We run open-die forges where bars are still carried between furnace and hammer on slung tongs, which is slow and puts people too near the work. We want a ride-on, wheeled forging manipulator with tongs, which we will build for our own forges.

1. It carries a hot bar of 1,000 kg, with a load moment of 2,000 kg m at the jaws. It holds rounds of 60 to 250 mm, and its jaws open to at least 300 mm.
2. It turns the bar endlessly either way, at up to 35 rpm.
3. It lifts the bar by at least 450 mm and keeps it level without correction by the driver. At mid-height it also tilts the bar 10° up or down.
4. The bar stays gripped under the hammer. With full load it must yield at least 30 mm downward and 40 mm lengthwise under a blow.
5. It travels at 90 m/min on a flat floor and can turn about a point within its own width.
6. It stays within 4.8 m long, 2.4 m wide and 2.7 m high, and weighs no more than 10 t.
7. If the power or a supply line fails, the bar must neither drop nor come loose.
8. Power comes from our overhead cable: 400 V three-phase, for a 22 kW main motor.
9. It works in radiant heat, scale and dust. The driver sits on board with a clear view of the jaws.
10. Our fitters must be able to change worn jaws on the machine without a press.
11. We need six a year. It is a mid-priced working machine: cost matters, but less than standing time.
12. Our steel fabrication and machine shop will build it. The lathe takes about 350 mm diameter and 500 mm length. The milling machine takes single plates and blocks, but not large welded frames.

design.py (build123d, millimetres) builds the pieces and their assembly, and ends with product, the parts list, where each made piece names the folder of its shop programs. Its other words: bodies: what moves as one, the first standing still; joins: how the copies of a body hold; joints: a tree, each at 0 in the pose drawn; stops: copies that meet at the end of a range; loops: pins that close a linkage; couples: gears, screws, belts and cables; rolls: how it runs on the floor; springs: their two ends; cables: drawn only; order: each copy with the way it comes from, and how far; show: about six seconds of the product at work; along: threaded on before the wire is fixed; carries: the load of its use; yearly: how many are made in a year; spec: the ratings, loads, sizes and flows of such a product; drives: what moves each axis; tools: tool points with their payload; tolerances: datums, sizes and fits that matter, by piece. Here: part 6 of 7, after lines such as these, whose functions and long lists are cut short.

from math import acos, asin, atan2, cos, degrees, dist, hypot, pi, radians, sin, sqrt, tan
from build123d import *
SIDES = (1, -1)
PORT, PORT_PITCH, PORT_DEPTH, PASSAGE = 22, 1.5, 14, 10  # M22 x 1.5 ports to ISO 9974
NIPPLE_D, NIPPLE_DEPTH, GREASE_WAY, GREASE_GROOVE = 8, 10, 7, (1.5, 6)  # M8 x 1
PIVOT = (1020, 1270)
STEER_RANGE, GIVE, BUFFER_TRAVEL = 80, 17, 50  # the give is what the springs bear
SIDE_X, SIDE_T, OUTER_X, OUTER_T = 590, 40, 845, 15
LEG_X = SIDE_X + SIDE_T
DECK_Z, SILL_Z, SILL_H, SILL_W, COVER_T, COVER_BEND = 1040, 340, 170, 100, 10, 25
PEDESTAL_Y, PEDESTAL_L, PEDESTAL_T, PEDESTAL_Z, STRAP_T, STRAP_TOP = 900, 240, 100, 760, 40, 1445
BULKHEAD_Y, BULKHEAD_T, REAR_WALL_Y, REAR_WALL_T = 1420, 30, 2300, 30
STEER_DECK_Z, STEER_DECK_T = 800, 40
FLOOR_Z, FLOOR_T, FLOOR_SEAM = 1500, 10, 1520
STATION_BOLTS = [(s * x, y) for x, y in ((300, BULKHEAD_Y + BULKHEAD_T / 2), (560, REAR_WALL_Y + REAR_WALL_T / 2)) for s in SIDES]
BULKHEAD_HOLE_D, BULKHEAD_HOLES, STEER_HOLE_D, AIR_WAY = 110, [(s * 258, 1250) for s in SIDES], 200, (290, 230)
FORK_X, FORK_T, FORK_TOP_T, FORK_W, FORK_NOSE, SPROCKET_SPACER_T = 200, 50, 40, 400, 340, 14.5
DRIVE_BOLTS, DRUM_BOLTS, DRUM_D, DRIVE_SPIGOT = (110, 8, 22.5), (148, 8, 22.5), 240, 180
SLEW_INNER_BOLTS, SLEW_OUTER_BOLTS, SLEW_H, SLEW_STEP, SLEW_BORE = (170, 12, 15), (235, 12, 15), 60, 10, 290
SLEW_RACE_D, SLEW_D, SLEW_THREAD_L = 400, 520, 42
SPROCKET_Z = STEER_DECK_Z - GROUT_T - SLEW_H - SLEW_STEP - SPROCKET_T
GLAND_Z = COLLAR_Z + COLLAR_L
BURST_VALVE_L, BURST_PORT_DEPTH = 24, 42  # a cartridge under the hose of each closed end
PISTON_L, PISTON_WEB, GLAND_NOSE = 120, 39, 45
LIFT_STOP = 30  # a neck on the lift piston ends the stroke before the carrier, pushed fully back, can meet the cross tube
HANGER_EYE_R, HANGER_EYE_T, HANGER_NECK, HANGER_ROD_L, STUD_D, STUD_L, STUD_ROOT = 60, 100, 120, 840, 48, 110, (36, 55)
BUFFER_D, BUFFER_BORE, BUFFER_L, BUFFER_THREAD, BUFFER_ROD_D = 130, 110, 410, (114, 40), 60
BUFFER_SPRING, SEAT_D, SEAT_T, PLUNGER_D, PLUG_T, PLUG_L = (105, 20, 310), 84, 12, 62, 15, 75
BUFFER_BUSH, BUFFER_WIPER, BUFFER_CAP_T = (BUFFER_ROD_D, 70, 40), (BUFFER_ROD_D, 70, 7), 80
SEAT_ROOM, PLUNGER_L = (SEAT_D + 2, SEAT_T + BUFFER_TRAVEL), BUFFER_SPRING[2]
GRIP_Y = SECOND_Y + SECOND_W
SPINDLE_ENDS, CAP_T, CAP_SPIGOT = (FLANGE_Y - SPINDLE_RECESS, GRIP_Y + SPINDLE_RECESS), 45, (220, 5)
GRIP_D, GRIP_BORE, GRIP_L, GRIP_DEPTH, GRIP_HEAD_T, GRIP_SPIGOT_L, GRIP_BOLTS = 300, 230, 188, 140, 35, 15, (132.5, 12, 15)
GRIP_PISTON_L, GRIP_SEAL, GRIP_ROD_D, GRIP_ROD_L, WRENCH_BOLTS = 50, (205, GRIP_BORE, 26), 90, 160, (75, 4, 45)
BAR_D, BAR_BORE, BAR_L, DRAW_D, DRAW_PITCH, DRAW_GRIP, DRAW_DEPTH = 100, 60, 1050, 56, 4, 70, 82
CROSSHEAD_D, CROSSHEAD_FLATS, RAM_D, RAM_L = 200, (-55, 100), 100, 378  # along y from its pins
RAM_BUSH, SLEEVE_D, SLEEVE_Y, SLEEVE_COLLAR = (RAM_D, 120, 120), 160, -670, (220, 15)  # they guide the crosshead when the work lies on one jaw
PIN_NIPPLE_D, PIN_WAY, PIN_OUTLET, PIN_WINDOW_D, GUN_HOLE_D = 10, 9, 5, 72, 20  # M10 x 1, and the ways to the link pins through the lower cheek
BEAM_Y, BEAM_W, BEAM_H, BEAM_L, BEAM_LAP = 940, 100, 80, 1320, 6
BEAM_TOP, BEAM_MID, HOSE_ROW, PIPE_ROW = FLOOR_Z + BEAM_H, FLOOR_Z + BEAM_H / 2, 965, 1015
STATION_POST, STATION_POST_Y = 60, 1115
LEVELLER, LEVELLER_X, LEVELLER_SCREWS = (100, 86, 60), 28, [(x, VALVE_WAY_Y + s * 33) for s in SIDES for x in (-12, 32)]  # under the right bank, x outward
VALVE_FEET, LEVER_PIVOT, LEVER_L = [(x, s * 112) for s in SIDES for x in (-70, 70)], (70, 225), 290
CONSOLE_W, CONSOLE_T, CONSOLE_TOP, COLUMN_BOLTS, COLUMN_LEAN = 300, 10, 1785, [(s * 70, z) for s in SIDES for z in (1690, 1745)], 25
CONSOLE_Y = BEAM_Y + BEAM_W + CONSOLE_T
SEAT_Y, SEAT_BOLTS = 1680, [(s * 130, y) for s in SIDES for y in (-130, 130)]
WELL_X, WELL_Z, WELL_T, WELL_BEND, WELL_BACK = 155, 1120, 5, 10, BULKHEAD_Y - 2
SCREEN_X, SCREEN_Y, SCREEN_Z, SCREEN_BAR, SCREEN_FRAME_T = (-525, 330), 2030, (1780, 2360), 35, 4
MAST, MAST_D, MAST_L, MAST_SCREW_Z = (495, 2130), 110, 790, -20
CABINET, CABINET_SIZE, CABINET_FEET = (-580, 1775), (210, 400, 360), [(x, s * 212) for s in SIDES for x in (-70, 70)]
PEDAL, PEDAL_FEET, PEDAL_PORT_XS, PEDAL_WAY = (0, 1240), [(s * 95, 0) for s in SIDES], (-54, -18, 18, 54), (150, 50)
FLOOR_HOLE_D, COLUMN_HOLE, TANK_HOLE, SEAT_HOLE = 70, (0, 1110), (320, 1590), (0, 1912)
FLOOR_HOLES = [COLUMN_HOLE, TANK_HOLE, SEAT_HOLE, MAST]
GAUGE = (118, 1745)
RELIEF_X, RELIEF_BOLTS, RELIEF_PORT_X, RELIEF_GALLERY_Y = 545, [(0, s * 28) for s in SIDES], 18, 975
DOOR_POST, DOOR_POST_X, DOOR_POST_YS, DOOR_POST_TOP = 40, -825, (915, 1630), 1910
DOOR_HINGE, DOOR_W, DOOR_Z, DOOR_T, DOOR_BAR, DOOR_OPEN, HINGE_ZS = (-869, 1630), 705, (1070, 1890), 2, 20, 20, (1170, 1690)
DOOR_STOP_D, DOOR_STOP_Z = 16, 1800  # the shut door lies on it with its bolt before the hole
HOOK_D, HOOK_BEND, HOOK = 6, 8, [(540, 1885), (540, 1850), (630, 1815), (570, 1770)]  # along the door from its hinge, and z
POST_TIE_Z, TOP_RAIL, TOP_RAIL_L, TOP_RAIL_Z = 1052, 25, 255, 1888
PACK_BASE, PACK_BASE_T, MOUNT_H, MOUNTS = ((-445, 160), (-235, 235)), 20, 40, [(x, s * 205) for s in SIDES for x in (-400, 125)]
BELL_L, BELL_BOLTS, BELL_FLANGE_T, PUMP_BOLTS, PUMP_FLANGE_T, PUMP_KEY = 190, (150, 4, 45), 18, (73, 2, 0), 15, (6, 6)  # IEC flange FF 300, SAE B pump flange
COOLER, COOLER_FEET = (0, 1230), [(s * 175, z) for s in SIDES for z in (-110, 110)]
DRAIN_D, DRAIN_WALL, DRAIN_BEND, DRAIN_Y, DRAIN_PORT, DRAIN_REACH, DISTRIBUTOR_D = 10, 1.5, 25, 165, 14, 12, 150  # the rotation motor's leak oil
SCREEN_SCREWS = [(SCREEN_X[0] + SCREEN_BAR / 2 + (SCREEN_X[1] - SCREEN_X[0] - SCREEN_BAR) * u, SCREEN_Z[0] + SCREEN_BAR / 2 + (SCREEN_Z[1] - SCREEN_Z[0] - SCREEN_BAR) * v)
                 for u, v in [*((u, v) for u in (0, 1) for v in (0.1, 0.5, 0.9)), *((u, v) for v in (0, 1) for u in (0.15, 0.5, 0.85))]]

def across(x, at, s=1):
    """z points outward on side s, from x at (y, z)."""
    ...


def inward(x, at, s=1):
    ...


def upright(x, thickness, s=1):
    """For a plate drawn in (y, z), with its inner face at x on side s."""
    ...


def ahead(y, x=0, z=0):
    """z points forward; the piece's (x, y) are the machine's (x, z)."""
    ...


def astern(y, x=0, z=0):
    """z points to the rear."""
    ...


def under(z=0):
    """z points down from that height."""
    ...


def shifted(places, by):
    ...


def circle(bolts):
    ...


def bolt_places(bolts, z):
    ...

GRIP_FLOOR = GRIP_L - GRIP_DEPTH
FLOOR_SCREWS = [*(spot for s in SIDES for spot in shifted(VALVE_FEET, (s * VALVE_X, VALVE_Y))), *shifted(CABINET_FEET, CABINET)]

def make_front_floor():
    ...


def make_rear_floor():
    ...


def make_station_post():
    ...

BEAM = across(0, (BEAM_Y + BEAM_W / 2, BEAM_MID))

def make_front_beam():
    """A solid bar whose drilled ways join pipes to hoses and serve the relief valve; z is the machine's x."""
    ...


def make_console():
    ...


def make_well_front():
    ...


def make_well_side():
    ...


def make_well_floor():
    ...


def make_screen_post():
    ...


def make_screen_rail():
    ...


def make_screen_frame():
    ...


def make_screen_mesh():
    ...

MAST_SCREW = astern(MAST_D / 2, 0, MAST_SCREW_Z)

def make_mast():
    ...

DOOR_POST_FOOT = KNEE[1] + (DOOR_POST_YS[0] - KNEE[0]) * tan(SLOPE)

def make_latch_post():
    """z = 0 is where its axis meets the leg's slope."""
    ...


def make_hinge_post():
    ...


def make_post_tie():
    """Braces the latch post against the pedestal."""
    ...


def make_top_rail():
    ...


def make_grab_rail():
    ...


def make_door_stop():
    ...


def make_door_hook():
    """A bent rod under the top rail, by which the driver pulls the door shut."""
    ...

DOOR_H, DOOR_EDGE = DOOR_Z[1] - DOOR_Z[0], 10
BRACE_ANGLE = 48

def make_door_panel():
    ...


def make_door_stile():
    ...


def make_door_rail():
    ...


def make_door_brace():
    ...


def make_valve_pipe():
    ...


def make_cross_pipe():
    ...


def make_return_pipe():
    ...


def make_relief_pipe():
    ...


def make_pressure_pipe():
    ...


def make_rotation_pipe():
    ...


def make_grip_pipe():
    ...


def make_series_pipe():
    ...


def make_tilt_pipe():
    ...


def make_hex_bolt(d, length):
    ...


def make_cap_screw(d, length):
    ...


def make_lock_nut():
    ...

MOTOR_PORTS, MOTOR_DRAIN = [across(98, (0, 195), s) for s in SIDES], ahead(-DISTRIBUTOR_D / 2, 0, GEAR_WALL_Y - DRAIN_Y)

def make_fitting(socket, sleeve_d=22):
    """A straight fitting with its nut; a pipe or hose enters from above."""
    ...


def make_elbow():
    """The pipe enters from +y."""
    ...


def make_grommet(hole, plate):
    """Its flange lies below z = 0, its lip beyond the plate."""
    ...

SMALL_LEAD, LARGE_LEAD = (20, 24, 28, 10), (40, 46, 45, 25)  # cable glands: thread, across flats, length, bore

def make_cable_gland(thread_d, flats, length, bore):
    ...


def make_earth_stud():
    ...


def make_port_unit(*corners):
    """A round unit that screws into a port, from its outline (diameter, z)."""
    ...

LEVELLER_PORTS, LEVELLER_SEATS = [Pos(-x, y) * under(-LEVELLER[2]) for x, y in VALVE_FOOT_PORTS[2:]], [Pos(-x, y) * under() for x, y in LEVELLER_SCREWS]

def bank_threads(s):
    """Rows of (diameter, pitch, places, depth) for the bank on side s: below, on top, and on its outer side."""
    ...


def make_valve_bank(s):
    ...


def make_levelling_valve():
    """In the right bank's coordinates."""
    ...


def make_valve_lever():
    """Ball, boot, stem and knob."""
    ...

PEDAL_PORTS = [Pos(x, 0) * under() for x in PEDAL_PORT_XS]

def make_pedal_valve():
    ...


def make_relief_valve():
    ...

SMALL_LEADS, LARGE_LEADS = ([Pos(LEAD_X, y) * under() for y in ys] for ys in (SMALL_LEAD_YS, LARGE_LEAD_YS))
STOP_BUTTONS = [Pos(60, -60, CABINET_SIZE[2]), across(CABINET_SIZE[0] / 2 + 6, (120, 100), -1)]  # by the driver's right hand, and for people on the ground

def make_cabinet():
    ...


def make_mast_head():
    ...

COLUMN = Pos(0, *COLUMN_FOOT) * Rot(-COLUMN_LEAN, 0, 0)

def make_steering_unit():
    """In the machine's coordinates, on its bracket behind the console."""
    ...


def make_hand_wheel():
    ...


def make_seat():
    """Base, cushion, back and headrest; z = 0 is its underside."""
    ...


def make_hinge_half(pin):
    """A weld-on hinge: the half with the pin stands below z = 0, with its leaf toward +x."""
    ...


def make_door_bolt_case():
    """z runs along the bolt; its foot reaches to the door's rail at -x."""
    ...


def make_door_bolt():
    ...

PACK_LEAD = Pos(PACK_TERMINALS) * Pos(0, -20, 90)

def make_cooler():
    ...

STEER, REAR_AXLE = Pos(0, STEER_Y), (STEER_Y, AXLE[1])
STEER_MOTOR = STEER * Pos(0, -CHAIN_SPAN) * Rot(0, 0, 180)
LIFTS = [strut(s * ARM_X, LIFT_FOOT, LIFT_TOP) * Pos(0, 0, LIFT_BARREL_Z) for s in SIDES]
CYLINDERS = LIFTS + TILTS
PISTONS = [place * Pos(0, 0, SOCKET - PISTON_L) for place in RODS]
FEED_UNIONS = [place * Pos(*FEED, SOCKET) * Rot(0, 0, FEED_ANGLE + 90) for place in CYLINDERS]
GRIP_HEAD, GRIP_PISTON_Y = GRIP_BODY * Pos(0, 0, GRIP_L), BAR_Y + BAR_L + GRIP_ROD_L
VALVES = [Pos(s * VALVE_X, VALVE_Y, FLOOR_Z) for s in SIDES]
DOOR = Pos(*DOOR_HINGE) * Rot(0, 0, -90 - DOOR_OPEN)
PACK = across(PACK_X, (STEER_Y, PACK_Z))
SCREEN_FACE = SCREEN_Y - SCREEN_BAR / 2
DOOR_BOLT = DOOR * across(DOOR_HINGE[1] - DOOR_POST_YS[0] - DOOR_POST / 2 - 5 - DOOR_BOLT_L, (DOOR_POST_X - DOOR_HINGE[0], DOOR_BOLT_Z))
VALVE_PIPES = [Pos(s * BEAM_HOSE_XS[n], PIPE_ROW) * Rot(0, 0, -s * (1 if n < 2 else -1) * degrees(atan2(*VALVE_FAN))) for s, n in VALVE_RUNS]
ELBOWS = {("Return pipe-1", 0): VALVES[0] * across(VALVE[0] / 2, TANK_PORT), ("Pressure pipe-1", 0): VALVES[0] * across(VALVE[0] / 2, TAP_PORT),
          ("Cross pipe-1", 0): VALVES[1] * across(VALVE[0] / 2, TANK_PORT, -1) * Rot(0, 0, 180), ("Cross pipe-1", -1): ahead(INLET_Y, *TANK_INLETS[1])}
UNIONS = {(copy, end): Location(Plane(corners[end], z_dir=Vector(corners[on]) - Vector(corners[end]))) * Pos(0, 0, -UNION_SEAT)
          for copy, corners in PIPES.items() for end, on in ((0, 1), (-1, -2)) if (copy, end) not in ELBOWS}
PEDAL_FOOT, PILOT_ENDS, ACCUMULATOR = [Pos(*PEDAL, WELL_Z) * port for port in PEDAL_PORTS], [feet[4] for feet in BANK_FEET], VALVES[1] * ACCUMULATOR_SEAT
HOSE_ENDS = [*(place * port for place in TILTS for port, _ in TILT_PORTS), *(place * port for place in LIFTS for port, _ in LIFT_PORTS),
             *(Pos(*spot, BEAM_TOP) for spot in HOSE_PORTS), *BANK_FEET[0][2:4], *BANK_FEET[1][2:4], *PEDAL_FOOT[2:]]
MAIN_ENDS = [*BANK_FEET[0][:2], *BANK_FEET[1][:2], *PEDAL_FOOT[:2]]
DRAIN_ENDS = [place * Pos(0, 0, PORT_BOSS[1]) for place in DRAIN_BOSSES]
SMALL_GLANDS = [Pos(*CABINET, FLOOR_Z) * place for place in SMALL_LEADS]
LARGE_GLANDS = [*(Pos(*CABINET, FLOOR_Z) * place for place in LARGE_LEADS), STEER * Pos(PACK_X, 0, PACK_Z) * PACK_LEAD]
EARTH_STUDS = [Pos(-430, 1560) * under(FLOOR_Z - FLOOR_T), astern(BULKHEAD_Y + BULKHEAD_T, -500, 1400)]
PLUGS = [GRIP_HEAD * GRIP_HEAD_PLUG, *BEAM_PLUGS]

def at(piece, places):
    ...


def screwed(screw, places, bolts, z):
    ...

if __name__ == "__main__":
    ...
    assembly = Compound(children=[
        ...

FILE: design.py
        *screwed(make_hex_bolt(12, 35), [PACK], PUMP_BOLTS, BELL_L + PUMP_FLANGE_T),  # Pump bolt
        astern(BULKHEAD_Y + BULKHEAD_T, *COOLER) * make_cooler(),  # Cooler-1
        *at(make_cap_screw(10, 30), [astern(BULKHEAD_Y + BULKHEAD_T + 10, *spot) for spot in shifted(COOLER_FEET, COOLER)]),  # Cooler screw

        *at(make_station_post(), [Pos(s * (SIDE_X + SIDE_T / 2), STATION_POST_Y + STATION_POST / 2, DECK_Z) for s in SIDES]),  # Station post
        Pos(0, 0, FLOOR_Z - FLOOR_T) * make_front_floor(),  # Front floor-1
        Pos(0, 0, FLOOR_Z - FLOOR_T) * make_rear_floor(),  # Rear floor-1
        *at(make_hex_bolt(12, 30), [Pos(x, y, FLOOR_Z) for x, y in STATION_BOLTS]),  # Station bolt
        BEAM * make_front_beam(),  # Front beam-1
        ahead(CONSOLE_Y) * make_console(),  # Console-1
        make_steering_unit(),  # Steering unit-1
        COLUMN * make_hand_wheel(),  # Hand wheel-1
        *at(make_hex_bolt(10, 25), [ahead(CONSOLE_Y - CONSOLE_T, x, z) for x, z in COLUMN_BOLTS]),  # Column bolt
        astern(CONSOLE_Y, *GAUGE) * make_port_unit((63, 0), (63, 28, 3)),  # Pressure gauge-1
        *at(make_port_unit((30, 0), (30, 20), (40, 20), (40, 34, 5)), [Pos(*CABINET, FLOOR_Z) * place for place in STOP_BUTTONS]),  # Stop button
        VALVES[0] * make_valve_bank(1),  # Left valve bank-1
        VALVES[1] * make_valve_bank(-1),  # Right valve bank-1
        VALVES[1] * make_levelling_valve(),  # Levelling valve-1
        *at(make_cap_screw(8, 80), [VALVES[1] * seat * Pos(0, 0, LEVELLER[2]) for seat in LEVELLER_SEATS]),  # Levelling screw
        ACCUMULATOR * make_port_unit((40, 0), (40, 25), (95, 50), (95, 125), (40, 150)),  # Accumulator-1
        VALVES[0] * Pos(0, *LEVER_PIVOT) * make_valve_lever(),  # Left valve lever-1
        VALVES[1] * Pos(0, *LEVER_PIVOT) * make_valve_lever(),  # Right valve lever-1
        Pos(*CABINET, FLOOR_Z) * make_cabinet(),  # Cabinet-1
        *at(make_cable_gland(*SMALL_LEAD), SMALL_GLANDS),  # Small cable gland
        *at(make_cable_gland(*LARGE_LEAD), LARGE_GLANDS),  # Large cable gland
        *at(make_earth_stud(), EARTH_STUDS),  # Earth stud
        *at(make_grommet(FLOOR_HOLE_D, FLOOR_T), [Pos(x, y, FLOOR_Z - FLOOR_T) for x, y in FLOOR_HOLES]),  # Floor grommet
        *at(make_grommet(BULKHEAD_HOLE_D, BULKHEAD_T), [astern(BULKHEAD_Y, x, z) for x, z in BULKHEAD_HOLES]),  # Bulkhead grommet
        upright(-WELL_X, 2 * WELL_X) * make_well_front(),  # Well front-1
        *at(make_well_side(), [upright(WELL_X, WELL_T, s) for s in SIDES]),  # Well side
        Pos(0, 0, WELL_Z - FLOOR_T) * make_well_floor(),  # Well floor-1
        Pos(*PEDAL, WELL_Z) * make_pedal_valve(),  # Pedal valve-1
        *at(make_cap_screw(10, 20), [Pos(x, y, z + 10) for spots, z in ((shifted(PEDAL_FEET, PEDAL), WELL_Z), (FLOOR_SCREWS, FLOOR_Z)) for x, y in spots]),  # Floor screw
        ahead(BEAM_Y, RELIEF_X, BEAM_MID) * make_relief_valve(),  # Relief valve-1
        *at(make_cap_screw(8, 70), [ahead(BEAM_Y - 60, RELIEF_X + x, BEAM_MID + z) for x, z in RELIEF_BOLTS]),  # Relief screw
        Pos(0, SEAT_Y, FLOOR_Z) * make_seat(),  # Seat-1
        *at(make_hex_bolt(10, 30), [Pos(x, SEAT_Y + y) * under(FLOOR_Z - FLOOR_T) for x, y in SEAT_BOLTS]),  # Seat bolt
        *at(make_screen_post(), [Pos(x, SCREEN_Y, FLOOR_Z) for x in (SCREEN_X[0] + SCREEN_BAR / 2, SCREEN_X[1] - SCREEN_BAR / 2)]),  # Screen post
        *at(make_screen_rail(), [Pos(SCREEN_X[0] + SCREEN_BAR, SCREEN_Y, z) * Rot(0, 90, 0) for z in (SCREEN_Z[0] + SCREEN_BAR / 2, SCREEN_Z[1] - SCREEN_BAR / 2)]),  # Screen rail
        ahead(SCREEN_FACE) * make_screen_mesh(),  # Screen mesh-1
        ahead(SCREEN_FACE - 1) * make_screen_frame(),  # Screen frame-1
        *at(make_cap_screw(6, 50), [ahead(SCREEN_FACE - 1 - SCREEN_FRAME_T, x, z) for x, z in SCREEN_SCREWS]),  # Screen screw
        *at(make_lock_nut(), [astern(SCREEN_FACE + SCREEN_BAR, x, z) for x, z in SCREEN_SCREWS]),  # Screen nut
        Pos(*MAST, FLOOR_Z) * make_mast(),  # Mast-1
        Pos(*MAST, FLOOR_Z + MAST_L) * make_mast_head(),  # Mast head-1
        Pos(*MAST, FLOOR_Z + MAST_L) * MAST_SCREW * make_cap_screw(8, 20),  # Mast screw-1
        Pos(DOOR_POST_X, DOOR_POST_YS[0], DOOR_POST_FOOT) * make_latch_post(),  # Latch post-1
        Pos(DOOR_POST_X, DOOR_POST_YS[1], DECK_Z) * make_hinge_post(),  # Hinge post-1
        across(LEG_X + PEDESTAL_T, (DOOR_POST_YS[0], POST_TIE_Z), -1) * make_post_tie(),  # Post tie-1
        across(DOOR_POST_X + DOOR_POST / 2, (DOOR_POST_YS[0], TOP_RAIL_Z)) * make_top_rail(),  # Top rail-1
        make_grab_rail(),  # Grab rail-1
        inward(DOOR_POST_X - DOOR_POST / 2, (DOOR_HINGE[1] - DOOR_EDGE - DOOR_W + DOOR_BAR / 2, DOOR_STOP_Z)) * make_door_stop(),  # Door stop-1
        DOOR * ahead((DOOR_BAR + HOOK_D) / 2) * make_door_hook(),  # Door hook-1
        *at(make_hinge_half(True), [Pos(*DOOR_HINGE, z) for z in HINGE_ZS]),  # Hinge pin half
        *at(make_hinge_half(False), [DOOR * Pos(0, 0, z) for z in HINGE_ZS]),  # Hinge socket half
        *at(make_door_stile(), [DOOR * Pos(DOOR_EDGE + u, 0, DOOR_Z[0]) for u in (DOOR_BAR / 2, DOOR_W - DOOR_BAR / 2)]),  # Door stile
        *at(make_door_rail(), [DOOR * across(DOOR_EDGE + DOOR_BAR, (0, z)) for z in (DOOR_Z[0] + DOOR_BAR / 2, DOOR_Z[1] - DOOR_BAR / 2)]),  # Door rail
        DOOR * Pos(DOOR_EDGE + DOOR_W / 2, 0, sum(DOOR_Z) / 2) * Rot(0, BRACE_ANGLE - 90, 0) * Rot(0, 0, 180) * make_door_brace(),  # Door brace-1
        DOOR * ahead(-DOOR_BAR / 2, DOOR_EDGE, DOOR_Z[0]) * make_door_panel(),  # Door panel-1
        DOOR_BOLT * make_door_bolt_case(),  # Door bolt case-1
        DOOR_BOLT * make_door_bolt(),  # Door bolt-1
        *at(make_fitting(True), [*UNIONS.values(), *FEED_UNIONS]),  # Pipe union
        *at(make_elbow(), ELBOWS.values()),  # Pipe elbow
        *at(make_fitting(False), HOSE_ENDS),  # Hose end
        *at(make_fitting(False, 30), MAIN_ENDS),  # Main hose end
        *at(make_fitting(False, 18), DRAIN_ENDS),  # Drain hose end
        *at(make_fitting(False, 16), PILOT_ENDS),  # Pilot hose end
        *at(make_valve_pipe(), VALVE_PIPES),  # Valve pipe
        make_cross_pipe(),  # Cross pipe-1
        make_return_pipe(),  # Return pipe-1
        make_relief_pipe(),  # Relief pipe-1
        make_pressure_pipe(),  # Pressure pipe-1
        make_rotation_pipe(),  # Rotation pipe-1
        make_grip_pipe(),  # Grip pipe-1
        make_series_pipe(),  # Series pipe-1
        make_tilt_pipe(),  # Tilt pipe-1
    ])


# What the pieces are made of

S355, C45, CRMO, CASE_STEEL, BRONZE = "structural steel S355", "steel C45", "alloy steel 42CrMo4", "case-hardening steel 16MnCr5", "phosphor bronze"
GREEN, YELLOW, GREY, DARK, BARE, BLACKENED = "#5f8f55 paint", "#c9b021 paint", "#77756c paint", "#38383a paint", "steel", "blackened steel"
MADE = [
    (S355, GREEN, ["Cross floor", "Side plate", "Front cross plate", "Rear cross plate", "Foot lug", "Bulkhead", "Steering deck", "Steering stop", "Rear wall", "Stub axle",
                   "Buffer boss", "Boss gusset", "Pedestal", "Pivot boss", "Pedestal strap", "Leg front", "Leg floor", "Sill", "Frame post", "Rung", "Step", "Leg cover",
                   "Slope plate", "Side deck", "Outer plate", "Bay post", "Left bay cover", "Right bay cover", "Ballast slab", "Pack base", "Fork top", "Fork leg", "Fork gusset",
                   "Fork peg", "Sprocket spacer", "Cross tube", "Arm hub", "Arm plate", "Arm web", "Tip boss", "Tilt boss", "Lift boss", "Barrel", "Lift base", "Tilt head",
                   "Trunnion ring", "Feed pipe", "Collar", "Gland", "Scraper", "Cylinder eye", "Hanger eye", "Buffer eye", "Buffer plug", "Buffer tube", "Buffer cap",
                   "Front wall", "Gear wall", "Carrier skin", "Case band", "Carrier side", "Nose top", "Carrier trunnion", "Tail boss", "Case cover", "Union stay",
                   "Tank bottom", "Tank shell", "Tank wall", "Tank lid", "Manhole ring", "Manhole cover", "Station post", "Front floor", "Rear floor", "Front beam", "Console",
                   "Well front", "Well side", "Well floor", "Screen post", "Screen rail", "Screen frame", "Mast", "Latch post", "Hinge post", "Post tie", "Top rail", "Door stile",
                   "Door rail", "Door brace", "Door panel", "Door stop", "Motor plate", "Tail tie", "Port boss", "Housing tube", "Rebound sleeve"]),
    ("mild steel S235", GREEN, ["Valve pipe", "Cross pipe", "Return pipe", "Relief pipe", "Pressure pipe", "Rotation pipe", "Grip pipe", "Series pipe", "Tilt pipe", "Drain pipe",
                                "Grab rail", "Door hook"]),
    ("mild steel S235", BARE, ["Dip pipe"]),
    ("steel DC01", BARE, ["Axle shim"]),
    (S355, GREY, ["Wheel hub", "Wheel disc", "Rim", "Hub cap", "Drive disc", "Front cover", "Head flange", "Cheek boss", "Small keeper", "Large keeper"]),
    (S355, YELLOW, ["Spindle flange"]),
    (S355, BLACKENED, ["Axle keeper", "Spring cap", "Stop sleeve", "Eye spacer", "Bearing spacer", "Gear spacer", "Sprocket washer"]),
    (C45, GREEN, ["Hanger block"]),
    (C45, BLACKENED, ["Big sprocket", "Small sprocket", "Sprocket hub"]),
    (C45, BARE, ["Buffer plunger", "Spring seat", "Grip cylinder", "Grip head", "Spindle cap", "Seal ring", "Guide sleeve", "Draw bar", "Front housing", "Rear housing"]),
    (C45, "chrome", ["Piston rod", "Buffer rod"]),
    ("ductile iron", BARE, ["Lift piston", "Tilt piston"]),
    (CRMO, GREY, ["Pivot pin", "Tip trunnion", "Tilt trunnion", "Foot pin", "Lift pin", "Tail pin", "Buffer pin"]),
    (CRMO, BLACKENED, ["Hanger stud", "Link pin"]),
    (CRMO, BARE, ["Hanger rod", "Countershaft", "Tong lever", "Crosshead", "Toggle link", "Blind link", "Pivot sleeve"]),
    (CRMO, "chrome", ["Spindle", "Grip piston"]),
    ("cast steel", GREY, ["Tong head"]),
    (CRMO, "#85604a paint", ["Tong arm", "Jaw", "Main pin", "Lock pin", "Jaw pin"]),
    (CASE_STEEL, BARE, ["Motor pinion", "Counter wheel", "Counter pinion", "Spindle gear"]),
    (BRONZE, "bronze", ["Pivot bush", "Trunnion bush", "Guide bush", "Eye bush", "Bar bush", "Gland bush"]),
    ("spring steel", DARK, ["Hanger spring", "Buffer spring"]),
    ("rubber NBR", "black rubber", ["Manhole gasket"]),
]


def thread(male, d, pitch, place, length):
    """A thread that runs down the z of place."""
    return {"male": male, "d": d, "pitch": pitch, "from": list(place.position), "to": list((place * Pos(0, 0, -length)).position)}


def tapped(d, pitch, places, length):
    return [thread(False, d, pitch, place, length) for place in places]


def unit(name, grams, finish=GREEN, threads=(), material="steel"):
    return {"bought": name, "grams": grams, "finish": finish, "material": material, "threads": list(threads)}


def seal(name, grams):
    return unit(name, grams, "black rubber", material="rubber FKM")


def bearing(inner, outer, name, grams):
    return {inner: unit(name, grams / 2, BARE), outer: unit(name, grams / 2, BARE)}


STUD = [thread(True, PORT, PORT_PITCH, Pos(), 12)]
PLANNED_THREADS = {
    "Hanger rod": tapped(STUD_ROOT[0], 3, [Pos(0, 0, HANGER_ROD_L)], STUD_ROOT[1] + 6),
    "Hanger stud": [thread(True, STUD_ROOT[0], 3, Pos(0, 0, -6), STUD_ROOT[1] - 6), thread(True, STUD_D, 3, Pos(0, 0, STUD_L), 85)],
    "Buffer rod": tapped(STUD_ROOT[0], 3, [under()], STUD_ROOT[1] + 6),
    "Buffer plunger": [thread(True, STUD_ROOT[0], 3, under(PLUNGER_L + 6), SEAT_T + STUD_ROOT[1] - 6)],
    "Buffer tube": tapped(BUFFER_THREAD[0], 2, [Pos(0, 0, BUFFER_L)], BUFFER_THREAD[1] + 2),
    "Buffer cap": [thread(True, BUFFER_THREAD[0], 2, Pos(0, 0, -5), BUFFER_THREAD[1] - 5)],
    "Crosshead": tapped(DRAW_D, DRAW_PITCH, [Pos(0, 0, RAM_L)], DRAW_DEPTH - 6),
    "Grip piston": tapped(DRAW_D, DRAW_PITCH, [under(-GRIP_ROD_L)], DRAW_DEPTH - 6),
}
# Screws are of class 10.9, those with a socket 12.9; they are tightened to torque and, except in the lock nuts, locked with anaerobic compound
SCREWS = {
    "Ballast bolt": "ISO4017 M24x190", "Axle bolt": "ISO4017 M24x55", "Hub screw": "ISO4762 M10x30", "Fork bolt": "ISO4017 M16x110", "Slewing bolt": "ISO4017 M16x80",
    "Steering motor screw": "ISO4762 M12x30", "Drum bolt": "ISO4017 M16x45", "Wheel motor bolt": "ISO4017 M16x70", "Pivot screw": "ISO4762 M12x30", "Tip screw": "ISO4762 M10x25",
    "Tilt screw": "ISO4762 M12x30", "Small keeper bolt": "ISO4017 M16x35", "Large keeper bolt": "ISO4017 M20x45", "Gland screw": "ISO4762 M12x60", "Piston screw": "ISO4762 M20x60",
    "Front cover screw": "ISO4762 M12x30", "Case screw": "ISO4762 M12x200", "Case dowel": "ISO2338 10x45", "Spindle screw": "ISO4762 M20x60", "Rotation motor bolt": "ISO4017 M16x45",
    "Grip head screw": "ISO4017 M16x250", "Union screw": "ISO4762 M10x30", "Stay bolt": "ISO4017 M10x20", "Manhole bolt": "ISO4017 M8x20", "Motor foot bolt": "ISO4017 M12x35",
    "Bell bolt": "ISO4017 M16x35", "Pump bolt": "ISO4017 M12x35", "Cooler screw": "ISO4762 M10x30", "Station bolt": "ISO4017 M12x30", "Column bolt": "ISO4017 M10x25",
    "Floor screw": "ISO4762 M10x20", "Relief screw": "ISO4762 M8x70", "Seat bolt": "ISO4017 M10x30", "Screen screw": "ISO4762 M6x50", "Screen nut": "ISO7040 M6",
    "Bay bolt": "ISO4017 M10x20", "Eye screw": "ISO4017 M10x20", "Mast screw": "ISO4762 M8x20", "Mount bolt": "ISO4017 M12x35", "Lid screw": "ISO4762 M10x20",
    "Motor plate bolt": "ISO4017 M16x40", "Motor plate washer": "ISO7089 M16", "Sprocket bolt": "ISO4017 M12x30", "Swivel screw": "ISO4762 M10x30",
    "Swivel pin": "ISO2338 12x36", "Wall bolt": "ISO4017 M20x55", "Wall dowel": "ISO2338 16x50", "Link screw": "ISO4762 M8x110", "Check valve screw": "ISO4762 M6x35",
    "Levelling screw": "ISO4762 M8x80",
}
SLEWING_RING, ORBIT_MOTOR = "four-point slewing ring bearing 290 x 520 x 70", "orbital hydraulic motor 500 cm3, 900 N m at 140 bar"
WHEEL_DRIVE = "hydraulic wheel drive motor 60 cm3 with planetary gearbox 25:1, brake valve and spring-applied brake"
STAR = "radial piston hydraulic motor 400 cm3, 800 N m at 140 bar"
UNION, SWIVEL = "two-passage rotary union 250 bar", "four-passage hydraulic swivel joint 250 bar"
VALVE_BANK = "open-centre hydraulic valve bank 80 L/min with carry-over, spring-centred cross lever and load-holding valves"
LEFT_BANK = f"{VALVE_BANK}: lift spool with 60 bar port reliefs and a pilot tap that is vented in neutral, rotation spool with crossover relief"
RIGHT_BANK = f"{VALVE_BANK}: tilt spool with a flange for a plate-mounted valve, grip spool"
STEERING_UNIT = "hydrostatic steering unit with carry-over, relief valve, column and hand wheel"
DOOR_HINGE_NAME, DOOR_BOLT_NAME = "weld-on lift-off hinge 100 mm", "weld-on barrel bolt 12 mm with ball detent"
SMALL_STUD = [thread(True, NIPPLE_D, 1, Pos(), NIPPLE_D)]
TYRE = "press-on solid rubber tyre 580 x 180 - 406.4 on its steel band"
PUMP_MOTOR, PUMP = "three-phase motor IEC 180 L B35, 4-pole, 400 V 22 kW", "tandem gear pump 40 + 16 cm3 with common inlet, 210 bar"
BOUGHT = {
    "Tyre": unit(TYRE, 24000, "#3b3a35 rubber", material="rubber NR"), "Tyre band": unit(TYRE, 18000, GREY),
    **bearing("Wheel bearing cone", "Wheel bearing cup", "taper roller bearing 32020 X, 100 x 150 x 32", 1900),
    **bearing("Spindle bearing inner", "Spindle bearing outer", "spherical roller bearing 23940, 200 x 280 x 60", 11500),
    **bearing("Counter bearing inner", "Counter bearing outer", "spherical roller bearing 22210, 50 x 90 x 23", 620),
    "Eye bearing": unit("maintenance-free spherical plain bearing GE 50 UK, 50 x 75 x 35", 560, BARE),
    "Wheel seal": seal("shaft seal 130 x 160 x 15", 150), "Front seal": seal("shaft seal 220 x 250 x 15", 280), "Rear seal": seal("shaft seal 300 x 340 x 20", 620),
    "Rod seal": seal("chevron rod seal 50 x 65 x 22", 40), "Bar seal": seal("chevron rod seal 90 x 110 x 18", 75), "Piston seal": seal("piston seal 100 x 85 x 12", 35),
    "Grip piston seal": seal("piston seal with guide rings 230 x 205 x 26", 300),
    "Gland ring": seal("O-ring 92 x 5, 90 Shore A", 10), "Grip head ring": seal("O-ring 222 x 5, 90 Shore A", 25),
    "Rod ring": seal("O-ring 49.2 x 3", 3), "Oil way ring": seal("O-ring 15.5 x 2.5", 1), "Housing ring": seal("O-ring 292 x 5", 33),
    "Wiper": seal("metal-cased wiper seal 50 x 60 x 7", 20), "Buffer wiper": seal("metal-cased wiper seal 60 x 70 x 7", 25),
    **{name: unit("bronze plain bush ISO 4379 {} x {} x {} with graphite plugs".format(*size), grams, "bronze", material=BRONZE) for name, size, grams in (
        ("Buffer bush", BUFFER_BUSH, 350), ("Ram bush", RAM_BUSH, 3400))},
    "Link bush": unit("hardened steel bush DIN 1498 60 x 70 x 60 with grease grooves", 470, BARE),
    **{name: unit(f"rubber grommet for a hole of {hole} in {plate} mm plate", grams, "black rubber", material="rubber NBR") for name, hole, plate, grams in (
        ("Floor grommet", FLOOR_HOLE_D, FLOOR_T, 30), ("Bulkhead grommet", BULKHEAD_HOLE_D, BULKHEAD_T, 90))},
    **{name: unit(f"cable gland M{size[0]} x 1.5 with strain relief", grams, "brass", [thread(True, size[0], 1.5, Pos(), 9)], "brass") for name, size, grams in (
        ("Small cable gland", SMALL_LEAD, 35), ("Large cable gland", LARGE_LEAD, 160))},
    "Earth stud": unit("weld-on earth stud M8 with nut and cable lug", 45, BARE),
    "Flush nipple": unit("flush grease nipple DIN 3405 M8 x 1", 4, BARE, SMALL_STUD), "Grease line union": unit("union for 6 mm grease line, M8 x 1", 12, BARE, SMALL_STUD),
    "Pin nipple": unit("flush grease nipple DIN 3405 M10 x 1", 6, BARE, [thread(True, PIN_NIPPLE_D, 1, Pos(), NIPPLE_D)]),
    "Slewing inner ring": unit(SLEWING_RING, 28000, BARE, tapped(16, 2, [spot * under() for spot in circle(SLEW_INNER_BOLTS)], SLEW_THREAD_L)),
    "Slewing outer ring": unit(SLEWING_RING, 37000, BARE, tapped(16, 2, bolt_places(SLEW_OUTER_BOLTS, SLEW_STEP + SLEW_H), SLEW_THREAD_L)),
    **{name: unit(f"steel-filled epoxy grout for bearing seats, 150 MPa, {grams} g", grams, DARK, material="epoxy resin")
       for name, grams in (("Deck grout", 950), ("Fork grout", 700))},
    "Steering motor": unit(ORBIT_MOTOR, 19000, DARK),
    "Steering motor shaft": unit(ORBIT_MOTOR, 3000, BARE, tapped(12, 1.75, [under(SPROCKET_Z + 1 - STEER_DECK_Z)], 26)),
    "Chain": unit("roller chain 24B-1, 56 links", 15000, BLACKENED),
    "Wheel motor": unit(WHEEL_DRIVE, 75000, DARK, tapped(16, 2, bolt_places(DRIVE_BOLTS, FORK_X), 25)),
    "Wheel drum": unit(WHEEL_DRIVE, 45000, DARK, tapped(16, 2, bolt_places(DRUM_BOLTS, 35), 25)),
    "Rotation motor": unit(STAR, 52000, "#7c8062 paint", tapped(PORT, PORT_PITCH, MOTOR_PORTS, PORT_DEPTH) + tapped(DRAIN_PORT, PORT_PITCH, [MOTOR_DRAIN], PORT_DEPTH)),
    "Rotation motor shaft": unit(STAR, 6000, BARE), "Swivel rotor": unit(SWIVEL, 10000, BARE), "Swivel housing": unit(SWIVEL, 9000, DARK),
    "Union rotor": unit(UNION, 1600, BARE), "Union housing": unit(UNION, 1300, BARE),
    "Plug": unit("expander sealing plug 10 mm, 350 bar", 3, BARE),
    "Filler plug": unit("screw plug DIN 908 M22 x 1.5 with sealing ring", 50, GREEN, STUD), "Drain plug": unit("taper plug DIN 906 M22 x 1.5 with magnet", 30, BARE, STUD),
    "Sight glass": unit("oil sight glass M22 x 1.5 with sealing ring", 40, "brass", STUD, "brass"),
    "Case breather": unit("gearbox breather valve M22 x 1.5 with sealing ring", 60, "brass", STUD, "brass"),
    "Grip check valve": unit("plate-mounted pilot-operated check valve 80 L/min, leak-free, with 180 bar shock relief", 1600, BARE),
    "Levelling valve": unit("plate-mounted pilot-operated check valve 80 L/min, externally drained, with make-up check and face seals", 3600, BARE,
                            tapped(PORT, PORT_PITCH, LEVELLER_PORTS, PORT_DEPTH)),
    "Burst valve": unit("hose burst valve cartridge M22 x 1.5, shuts at 80 L/min", 50, BARE, [thread(True, PORT, PORT_PITCH, under(), BURST_VALVE_L)]),
    "Banjo": unit("cutting ring banjo body 16 mm with sealing edges", 220), "Banjo screw": unit("hollow screw M22 x 1.5 for a banjo", 110, threads=STUD),
    "Drain elbow": unit("adjustable cutting ring elbow ISO 8434-1, 10 mm, M14 x 1.5", 80, threads=[thread(True, DRAIN_PORT, PORT_PITCH, Pos(), 12)]),
    "Angle hose end": unit("swaged 90 degree hose end DN 12 on an adjustable stud M22 x 1.5", 480, "zinc steel", STUD),
    "Drain hose end": unit("swaged hose end DN 8, M22 x 1.5", 150, "zinc steel", STUD), "Pilot hose end": unit("swaged hose end DN 6, M22 x 1.5", 140, "zinc steel", STUD),
    "Grease nipple": unit("button head grease nipple DIN 3404 M10 x 1", 20, "#a8402e paint", [thread(True, 10, 1, Pos(), 8)]),
    "Hanger nut": unit("hexagon nut ISO 8673 M48 x 3", 950, BLACKENED, tapped(STUD_D, 3, [under()], 38)),
    "Hanger lock nut": unit("thin hexagon nut ISO 8675 M48 x 3", 600, BLACKENED, tapped(STUD_D, 3, [under()], 24)),
    "Gear key": unit("parallel key DIN 6885 A 32 x 18 x 70", 280, BARE), "Counter key": unit("parallel key DIN 6885 A 18 x 11 x 45", 65, BARE),
    "Draw stud": unit("stud bolt DIN 976 M56 x 4 x 1190, 10.9, rolled thread", 21000, BLACKENED, [thread(True, DRAW_D, DRAW_PITCH, under(), BAR_L + 2 * DRAW_GRIP)]),
    "Flange bolt": unit("hexagon head screw ISO 4017 M30 x 80, 10.9", 640, BLACKENED, [thread(True, 30, 3.5, Pos(), 80)]),
    "Main pin dowel": unit("heavy spring pin ISO 8752 16 x 50", 50, BARE),
    "Return filter": unit("tank-top return oil filter 100 L/min with bypass and flange seal", 4500), "Breather": unit("tank filler breather", 300, threads=STUD),
    "Grease pump": unit("central grease pump 24 V 40 W with timer and can", 5000), "Grease can": unit("central grease pump 24 V 40 W with timer and can", 1500, "#ece8e6 plastic"),
    "Hand pump": unit("hydraulic hand pump for releasing the brake", 7000), "Accumulator": unit("diaphragm accumulator 0.5 L, 210 bar", 2200, threads=STUD),
    "Suction valve": unit("ball valve DN 40 with weld end and hose tail", 1900),
    "Level switch": unit("oil level and temperature switch 24 V", 300, DARK, STUD), "Pressure gauge": unit("pressure gauge 63 mm, 250 bar", 250, BARE, STUD),
    "Stop button": unit("emergency stop button 22 mm, 24 V, two channels", 120, "#c0281e plastic", STUD),
    "Motor mount": unit("rubber-metal mount 55 x 40, M12", 250, "black rubber", [thread(True, 12, 1.75, Pos(), 18), thread(False, 12, 1.75, Pos(0, 0, MOUNT_H), 18)]),
    "Pump motor": unit(PUMP_MOTOR, 130000, "#4d6a7a paint", tapped(16, 2, [across(0, (0, 0)) * Rot(0, 0, 90) * spot for spot in circle(BELL_BOLTS)], 18) + tapped(LARGE_LEAD[0],
        1.5, [PACK_LEAD], 12)),
    "Coupling": unit("jaw coupling size 42", 4500, BARE), "Pump motor rotor": unit(PUMP_MOTOR, 45000, BARE), "Pump": unit(PUMP, 22000, DARK), "Pump shaft": unit(PUMP, 2000, BARE),
    "Bell housing": unit("bell housing 350 for SAE B pump", 7000, "aluminium", tapped(12, 1.75, bolt_places(PUMP_BOLTS, BELL_L), 20), "aluminium"),
    "Cooler": unit("oil cooler with fan 400 V 120 W", 11000, DARK),
    "Steering unit": unit(STEERING_UNIT, 8000, threads=tapped(10, 1.5, [ahead(CONSOLE_Y, x, z) for x, z in COLUMN_BOLTS], 20)),
    "Hand wheel": unit(STEERING_UNIT, 1500, "black plastic"),
    "Left valve bank": unit(LEFT_BANK, 32000, threads=[hole for row in bank_threads(1) for hole in tapped(*row)]), "Left valve lever": unit(LEFT_BANK, 400, BLACKENED),
    "Right valve bank": unit(RIGHT_BANK, 32000, threads=[hole for row in bank_threads(-1) for hole in tapped(*row)]), "Right valve lever": unit(RIGHT_BANK, 400, BLACKENED),
    "Pedal valve": unit("open-centre hydraulic travel valve 80 L/min with two pedals", 7000, DARK, tapped(PORT, PORT_PITCH, PEDAL_PORTS, PORT_DEPTH)),
    "Relief valve": unit("plate-mounted pressure relief valve 160 bar, 100 L/min, with its face seals", 3000, "brass"),
    "Cabinet": unit("starter cabinet 400 V 22 kW: isolator, fuses, star-delta contactors, overload relay, 24 V supply, safety relay, earth bar", 24000,
                    threads=tapped(SMALL_LEAD[0], 1.5, SMALL_LEADS, 12) + tapped(LARGE_LEAD[0], 1.5, LARGE_LEADS, 12) + tapped(PORT, PORT_PITCH, STOP_BUTTONS, PORT_DEPTH)),
    "Seat": unit("driver's low-profile seat with headrest and seat switch", 22000, "#2c2b2d plastic", tapped(10, 1.5, [Pos(x, y) * under() for x, y in SEAT_BOLTS], 22)),
    "Screen mesh": unit("woven steel wire mesh 1 mm, cut to 855 x 580", 1400, "#62655c paint"),
    "Mast head": unit("slip ring 5 x 63 A 400 V with CEE mains inlet for the overhead supply cable", 3500, threads=tapped(8, 1.25, [MAST_SCREW], 25)),
    "Hinge pin half": unit(DOOR_HINGE_NAME, 150), "Hinge socket half": unit(DOOR_HINGE_NAME, 100),

    "Door bolt case": unit(DOOR_BOLT_NAME, 350), "Door bolt": unit(DOOR_BOLT_NAME, 90, "zinc steel"),
    "Pipe elbow": unit("adjustable cutting ring elbow ISO 8434-1, 16 mm, M22 x 1.5", 230, threads=STUD),
    "Main hose end": unit("swaged hose end DN 16, M22 x 1.5", 260, "zinc steel", STUD),
    "Pipe union": unit("cutting ring union ISO 8434-1, 16 mm, M22 x 1.5", 140, threads=STUD), "Hose end": unit("swaged hose end DN 12, M22 x 1.5", 190, "zinc steel", STUD),
}
PIECES = {**{name: {"folder": name.lower().replace(" ", "_"), "material": material, "finish": finish, "threads": PLANNED_THREADS.get(name, [])}
             for material, finish, names in MADE for name in names},
          **{name: {"bought": size, "finish": BLACKENED} for name, size in SCREWS.items()}, **BOUGHT}


# What moves as one

def batch(k, *rows):
    """The k-th set of copies of each piece; a row is a name, or (name, copies in a set)."""
    rows = [(row, 1) if isinstance(row, str) else row for row in rows]
    return [f"{name}-{k * count + n + 1}" for name, count in rows for n in range(count)]


def first(*rows):
    return batch(0, *rows)


def one(name, k=0):
    return f"{name}-{k + 1}"


def feed_union(n):
    return one("Pipe union", len(UNIONS) + n)


HANDS = list(enumerate(zip(("left", "right"), SIDES)))
BARREL_SET = ("Barrel", "Feed pipe", "Banjo", "Banjo screw", "Burst valve", "Collar", "Gland", "Gland bush", "Gland ring", "Rod seal", "Scraper", "Wiper", ("Gland screw", 6))
ROD_SET = ("Piston rod", "Piston seal", "Rod ring", "Piston screw", "Cylinder eye", "Eye bearing")
EYE_SET = ("Buffer eye", "Eye bush", ("Eye screw", 2))
SMALL_KEEPER_SET, LARGE_KEEPER_SET = (("Small keeper", 2), ("Small keeper bolt", 2)), (("Large keeper", 2), ("Large keeper bolt", 2))
BODIES = {
    "frame": first("Cross floor"),
    "fork": first("Fork top", "Fork leg", ("Fork gusset", 2), "Fork peg", "Fork grout", "Sprocket spacer", "Big sprocket", "Slewing inner ring", ("Fork bolt", 12), "Wheel motor",
                  ("Wheel motor bolt", 8), "Swivel rotor", ("Swivel screw", 4)),
    "drive wheel": [*batch(2, "Rim", ("Tyre", 2), ("Tyre band", 2)), *first("Drive disc", "Wheel drum", ("Drum bolt", 8))],
    "steering pinion": first("Steering motor shaft", "Small sprocket", "Sprocket hub", "Sprocket washer", "Sprocket bolt"),
    "arms": [*first("Cross tube", ("Arm hub", 2), ("Arm plate", 4), ("Arm web", 2), ("Tip boss", 4), ("Tilt boss", 4), ("Lift boss", 4), ("Pivot bush", 2), ("Tip trunnion", 4),
                    ("Tip screw", 16), ("Tilt trunnion", 4), ("Tilt screw", 16), ("Lift pin", 2), ("Flush nipple", 8), ("Grease line union", 2)), *batch(1, *SMALL_KEEPER_SET)],
    "carrier": [*first("Front wall", "Gear wall", ("Carrier skin", 2), "Case band", ("Carrier side", 2), "Nose top", "Filler plug", ("Carrier trunnion", 2), ("Tail boss", 2),
                       "Front cover", ("Front cover screw", 8), "Front seal", "Case cover", ("Case screw", 12), ("Case dowel", 4), "Rear seal", ("Spindle bearing outer", 2),
                       ("Counter bearing outer", 2), "Rotation motor", ("Rotation motor bolt", 5), ("Angle hose end", 2), "Drain elbow", "Drain pipe", "Union housing",
                       "Union stay", ("Stay bolt", 2), ("Tail pin", 2), ("Eye spacer", 2), "Tail tie", ("Wall bolt", 8), ("Wall dowel", 4), "Front housing", "Rear housing",
                       "Housing tube", ("Housing ring", 2), "Drain plug", "Sight glass", "Case breather", *LARGE_KEEPER_SET), *batch(2, *SMALL_KEEPER_SET)],
    "spindle": [*first(("Spindle bearing inner", 2), "Spindle", "Seal ring", "Bearing spacer", "Gear spacer", "Gear key", "Spindle gear", "Spindle flange", "Spindle cap",
                       ("Spindle screw", 20), "Grip cylinder", "Bar seal", "Bar bush", "Grip head", "Grip head ring", ("Oil way ring", 6), ("Grip head screw", 12), "Plug",
                       "Union rotor", ("Union screw", 4), "Head flange", "Tong head", "Guide sleeve", "Ram bush", ("Flange bolt", 8), ("Cheek boss", 4), ("Main pin", 2),
                       ("Main pin dowel", 2), ("Pin nipple", 2), "Grip check valve", ("Check valve screw", 4)), *batch(2, *LARGE_KEEPER_SET)],
    "countershaft": first("Countershaft", ("Counter key", 2), "Counter wheel", "Counter pinion", ("Counter bearing inner", 2)),
    "motor shaft": first("Rotation motor shaft", "Motor pinion"),
    "draw bar": first("Grip piston", "Grip piston seal", "Draw bar", "Draw stud", "Crosshead", ("Link bush", 2)),
    "pump shaft": first("Pump motor rotor", "Coupling", "Pump shaft"),
    "hand wheel": first("Hand wheel"),
    "door": first(("Hinge socket half", 2), ("Door stile", 2), ("Door rail", 2), "Door brace", "Door panel", "Door hook", "Door bolt case"),
    "door bolt": first("Door bolt"),
}
for k, (hand, s) in HANDS:
    BODIES |= {
        f"{hand} wheel": batch(k, "Wheel hub", ("Wheel disc", 2), "Rim", ("Tyre", 2), ("Tyre band", 2), ("Wheel bearing cup", 2), "Wheel seal", "Hub cap", ("Hub screw", 6)),
        f"{hand} lift barrel": [*batch(k, "Lift base", *BARREL_SET), feed_union(k), *batch(4 + k, "Cylinder eye", "Eye bearing"), *batch(2 + k, ("Hose end", 2))],
        f"{hand} lift rod": batch(k, "Lift piston", *ROD_SET),
        f"{hand} tilt barrel": [*batch(k, "Tilt head", "Trunnion ring", ("Hose end", 2)), feed_union(2 + k), *batch(2 + k, ("Trunnion bush", 2), *BARREL_SET)],
        f"{hand} tilt rod": [one("Tilt piston", k), *batch(2 + k, *ROD_SET)],
        f"{hand} block": batch(k, "Hanger block", ("Guide bush", 2), "Grease nipple", ("Trunnion bush", 2), "Hanger spring"),
        f"{hand} hanger": [*batch(k, "Hanger eye", "Hanger rod", "Rebound sleeve", "Hanger stud", "Spring cap", "Stop sleeve", "Hanger nut", "Hanger lock nut"), one("Eye bush", 4 + k),
                           one("Flush nipple", 12 + k)],
        f"{hand} buffer tube": [*batch(2 * k, *EYE_SET), *batch(k, "Buffer plug", "Buffer tube", "Buffer cap", "Buffer bush", "Buffer wiper", "Buffer spring"),
                                one("Flush nipple", 8 + 2 * k)],
        f"{hand} buffer rod": [*batch(2 * k + 1, *EYE_SET), *batch(k, "Buffer plunger", "Spring seat", "Buffer rod"), one("Flush nipple", 9 + 2 * k)],
        f"{hand} tong": [*batch(k, "Tong lever", "Tong arm", "Pivot sleeve", "Lock pin"), one("Link bush", 2 + k), *batch(6 + k, "Small keeper", "Small keeper bolt")],
        f"{hand} link": [*batch(k, "Toggle link", "Blind link", ("Link pin", 2), ("Link screw", 4)), *batch(1 + k, ("Pin nipple", 2))],
        f"{hand} jaw": [*batch(k, "Jaw", "Jaw pin"), *batch(8 + k, "Small keeper", "Small keeper bolt")],
        f"{hand} lever": first(f"{hand.title()} valve lever"),
    }


# Joins: all welds are MAG fillet or butt welds, oil-tight on tank and cylinders
# A "crimp" is a cutting ring that its nut bites into the pipe; the pressed plugs are spread by their balls, and the spring pins grip by their slit

def joined(kind, base, *others):
    return [[other, base, kind] for other in others]


BEAM_PLUG_COPIES = first(("Plug", len(PLUGS)))[1:]
JOINS = [
    *joined("weld", "Cross floor-1", *first(("Side plate", 2), "Front cross plate", "Rear cross plate", ("Foot lug", 4))),
    *joined("weld", "Steering deck-1", *first(("Steering stop", 2), "Rear wall", "Bulkhead")),
    *joined("weld", "Fork top-1", *first("Fork leg", ("Fork gusset", 2), "Fork peg")), *joined("weld", "Fork leg-1", *first(("Fork gusset", 2))),
    *joined("weld", "Rim-3", "Drive disc-1"), *joined("press", "Rim-3", *batch(2, ("Tyre band", 2))), *joined("press", "Steering deck-1", "Swivel pin-1"),
    *joined("weld", "Sprocket hub-1", "Small sprocket-1"), *joined("press", "Steering motor shaft-1", "Sprocket hub-1"),
    *joined("weld", "Cross tube-1", *first(("Arm hub", 2))),
    *joined("glue", "Fork top-1", "Fork grout-1"), *joined("glue", "Steering deck-1", "Deck grout-1"),
    *joined("weld", "Front wall-1", *first(("Carrier skin", 2), "Nose top")), *joined("glue", "Front wall-1", "Front housing-1"),
    *joined("press", "Gear wall-1", *first("Rear housing", ("Wall dowel", 4))),
    *joined("press", "Front cover-1", "Front seal-1"), *joined("press", "Case cover-1", "Rear seal-1"), *joined("press", "Case band-1", *first(("Case dowel", 4))),
    *joined("press", "Spindle-1", *first(("Spindle bearing inner", 2))), *joined("crimp", "Drain pipe-1", "Drain elbow-1"),
    *joined("press", "Countershaft-1", *first("Counter wheel", "Counter pinion", ("Counter bearing inner", 2))), *joined("press", "Rotation motor shaft-1", "Motor pinion-1"),
    *joined("press", "Grip cylinder-1", "Bar bush-1"), *joined("press", "Grip head-1", "Plug-1"),
    *joined("weld", "Tong head-1", "Head flange-1"), *joined("press", "Tong head-1", *first(("Cheek boss", 4))),
    *joined("press", "Guide sleeve-1", "Ram bush-1"), *joined("press", "Crosshead-1", *first(("Link bush", 2))),
    *joined("weld", "Tank bottom-1", *first("Side plate", "Side deck", "Tank shell", "Tank wall")),
    *joined("weld", "Tank wall-1", *batch(1, ("Port boss", 2))),
    *joined("weld", "Tank shell-1", *first("Tank wall", "Tank lid", "Manhole ring", ("Port boss", 2), "Suction valve")),
    *joined("weld", "Tank lid-1", "Tank wall-1", "Dip pipe-1"), *joined("press", "Pump motor rotor-1", "Coupling-1"),
    *joined("weld", "Front floor-1", *first("Front beam", "Console")), *joined("weld", "Rear floor-1", *first("Front floor", ("Screen post", 2), "Mast", "Earth stud")),
    *(join for plate in first("Front floor", "Well floor") for join in joined("weld", plate, *first("Well front", ("Well side", 2)))),
    *joined("weld", "Well front-1", *first(("Well side", 2))),
    *joined("press", "Front beam-1", *BEAM_PLUG_COPIES), *joined("weld", "Bulkhead-1", "Earth stud-2"), *joined("weld", "Door rail-2", "Door bolt case-1", "Door hook-1"),
    *joined("weld", "Rung-1", *batch(1, ("Frame post", 2))), *joined("weld", "Side deck-2", "Step-1"), *joined("weld", "Hinge post-1", "Grab rail-1"),
    *joined("weld", "Latch post-1", *first("Post tie", "Top rail", "Door stop")), *joined("weld", "Pedestal-2", "Post tie-1"),
    *joined("weld", "Side plate-2", "Bay post-1"), *joined("weld", "Slope plate-2", "Latch post-1"), *joined("weld", "Hinge post-1", "Side deck-2", *first(("Hinge pin half", 2))),
    *joined("weld", "Door stile-1", *first(("Hinge socket half", 2), "Door brace", "Door panel")), *joined("weld", "Door stile-2", "Door brace-1", "Door panel-1"),
    *([one(fitting, n), pipe, "crimp"] for fitting, ends in (("Pipe union", UNIONS), ("Pipe elbow", ELBOWS)) for n, (pipe, _) in enumerate(ends)),
]
for k, _ in HANDS:
    JOINS += [
        *joined("weld", one("Side plate", k), *first("Front cross plate", "Rear cross plate", "Bulkhead", "Steering deck", "Rear wall"),
                *batch(k, "Stub axle", "Buffer boss", ("Boss gusset", 2), "Pedestal", "Leg front", "Leg floor", "Leg cover", "Side deck", "Station post")),
        *joined("weld", one("Pivot boss", k), *batch(k, "Pedestal", "Pedestal strap")), *joined("weld", one("Pedestal", k), *batch(k, "Pedestal strap", "Slope plate")),
        *joined("weld", one("Sill", k), *batch(k, "Leg floor", ("Frame post", 2))),
        *joined("weld", one("Outer plate", k), *batch(k, "Leg front", "Sill", ("Frame post", 2), "Leg cover", "Slope plate", "Side deck")),
        *joined("weld", one("Wheel hub", k), *batch(k, ("Wheel disc", 2))), *joined("weld", one("Rim", k), *batch(k, ("Wheel disc", 2))),
        *joined("press", one("Rim", k), *batch(k, ("Tyre band", 2))), *joined("press", one("Wheel hub", k), *batch(k, ("Wheel bearing cup", 2), "Wheel seal")),
        *joined("weld", one("Arm hub", k), *batch(k, ("Arm plate", 2))), *joined("press", one("Arm hub", k), one("Pivot bush", k)),
        *joined("weld", one("Arm plate", 2 * k), one("Arm web", k), *batch(2 * k + 1, "Tip boss", "Tilt boss", "Lift boss")),
        *joined("weld", one("Arm plate", 2 * k + 1), one("Arm web", k), *batch(2 * k, "Tip boss", "Tilt boss", "Lift boss")),
        *joined("weld", one("Lift base", k), one("Barrel", k), one("Cylinder eye", 4 + k)), *joined("weld", one("Tilt head", k), one("Barrel", 2 + k)),
        *joined("weld", one("Trunnion ring", k), one("Barrel", 2 + k)), *joined("press", one("Trunnion ring", k), *batch(2 + k, ("Trunnion bush", 2))),
        *joined("press", one("Hanger block", k), *batch(k, ("Guide bush", 2), ("Trunnion bush", 2))),
        *joined("weld", one("Hanger eye", k), *batch(k, "Hanger rod", "Rebound sleeve")), *joined("press", one("Hanger eye", k), one("Eye bush", 4 + k)),
        *joined("weld", one("Spring cap", k), one("Stop sleeve", k)),
        *joined("weld", one("Buffer plug", k), one("Buffer tube", k), one("Buffer eye", 2 * k)), *joined("weld", one("Buffer rod", k), one("Buffer eye", 2 * k + 1)),
        *joined("press", one("Buffer cap", k), *batch(k, "Buffer bush", "Buffer wiper")),
        *joined("press", one("Toggle link", k), one("Link pin", 2 * k + 1)),
        *joined("weld", one("Carrier side", k), *first("Front wall", ("Carrier skin", 2), "Nose top", "Tail tie"), *batch(k, "Carrier trunnion", "Tail boss")),
        *joined("press", one("Main pin", k), one("Main pin dowel", k)),
        *joined("press", one("Pivot sleeve", k), *batch(k, "Tong lever", "Tong arm")), *joined("press", one("Tong lever", k), one("Link bush", 2 + k)),
        *joined("weld", one("Screen post", k), *first(("Screen rail", 2))), *joined("weld", one("Door stile", k), *first(("Door rail", 2))),
    ]
for k in range(4):
    JOINS += [*joined("weld", one("Collar", k), one("Barrel", k)), *joined("crimp", one("Feed pipe", k), feed_union(k), one("Banjo", k)),
              *joined("press", one("Gland", k), one("Gland bush", k)), *joined("press", one("Scraper", k), one("Wiper", k)),
              *joined("weld", one("Piston rod", k), one("Cylinder eye", k)), *joined("press", one("Buffer eye", k), one("Eye bush", k))]
JOINS += [[one("Eye bearing", k), one("Cylinder eye", k), "press"] for k in range(6)]


# Joints

def point(place, *offset):
    return list((place * Pos(*offset)).position)


def way(place, z=1):
    return list(Plane(place).z_dir * z)


def joint(name, kind, on, moves, place, **more):
    """A joint along the z of place."""
    return {"name": name, "type": kind, "on": on, "moves": moves, "at": point(place), "axis": way(place), **more}


def pin(first_body, second_body, place):
    return {"between": [first_body, second_body], "at": point(place), "axis": way(place)}


def stroke(n):
    """From the closed end of cylinder n to its gland."""
    rest = (CYLINDERS[n].inverse() * PISTONS[n]).position.Z
    return [-rest, GLAND_Z - GLAND_NOSE - PISTON_L - (LIFT_STOP if n < len(LIFTS) else 0) - rest]


def level(lift, tilt=0, give=0, recoil=0):
    """The four freedoms of the carrier; the tilt cylinders draw in what the lift cylinders push out."""
    return {"lift": lift, "tilt": tilt - lift, "give": give, "recoil": recoil}


def others(values, name):
    return {key: value for key, value in values.items() if key != name}


# Lift: 0 to 22 degrees at the arms, 500 mm at the tongs. Tilt: 13 degrees up and 11 down at mid height. Grip: 2 to 345 mm between the jaws
# Give: 39 mm at the jaws, all of which the rated load leaves
GRIP_STROKE = [GRIP_Y + CAP_T + z - GRIP_PISTON_Y for z in (GRIP_FLOOR, GRIP_L - GRIP_SPIGOT_L - GRIP_PISTON_L)]
JAW_PARALLEL = 2.2  # the jaws swivel by so much as they shut
# At low lift the floor ends the downward tilt
LEADS = {"lift": {"range": stroke(0), "after": {"pitch": 1, "give": 0, "recoil": 0}}, "tilt": {"range": stroke(2), "after": others(level(210), "tilt")},
         "give": {"range": [0, GIVE], "after": others(level(100), "give")},
         "recoil": {"range": [-BUFFER_TRAVEL, BUFFER_TRAVEL], "after": others(level(100), "recoil"), "holds_by": "load"}}


def paired(k, name, on, moves, place):
    """A slide of each side: the right one follows the left through the arms and the carrier."""
    return joint(f"right {name}", "slide", on, moves, place) if k else joint(name, "slide", on, moves, place, **LEADS[name])


JOINTS = [
    joint("steering", "hinge", "frame", "fork", STEER * Pos(0, 0, STEER_DECK_Z - SLEW_H / 2), range=[-STEER_RANGE, STEER_RANGE]),
    joint("travel", "hinge", "fork", "drive wheel", across(0, REAR_AXLE)),
    joint("steering pinion", "hinge", "frame", "steering pinion", STEER_MOTOR * Pos(0, 0, STEER_DECK_Z)),
    joint("arms", "hinge", "frame", "arms", inward(0, PIVOT)),
]
LOOPS, SPRINGS = [], []
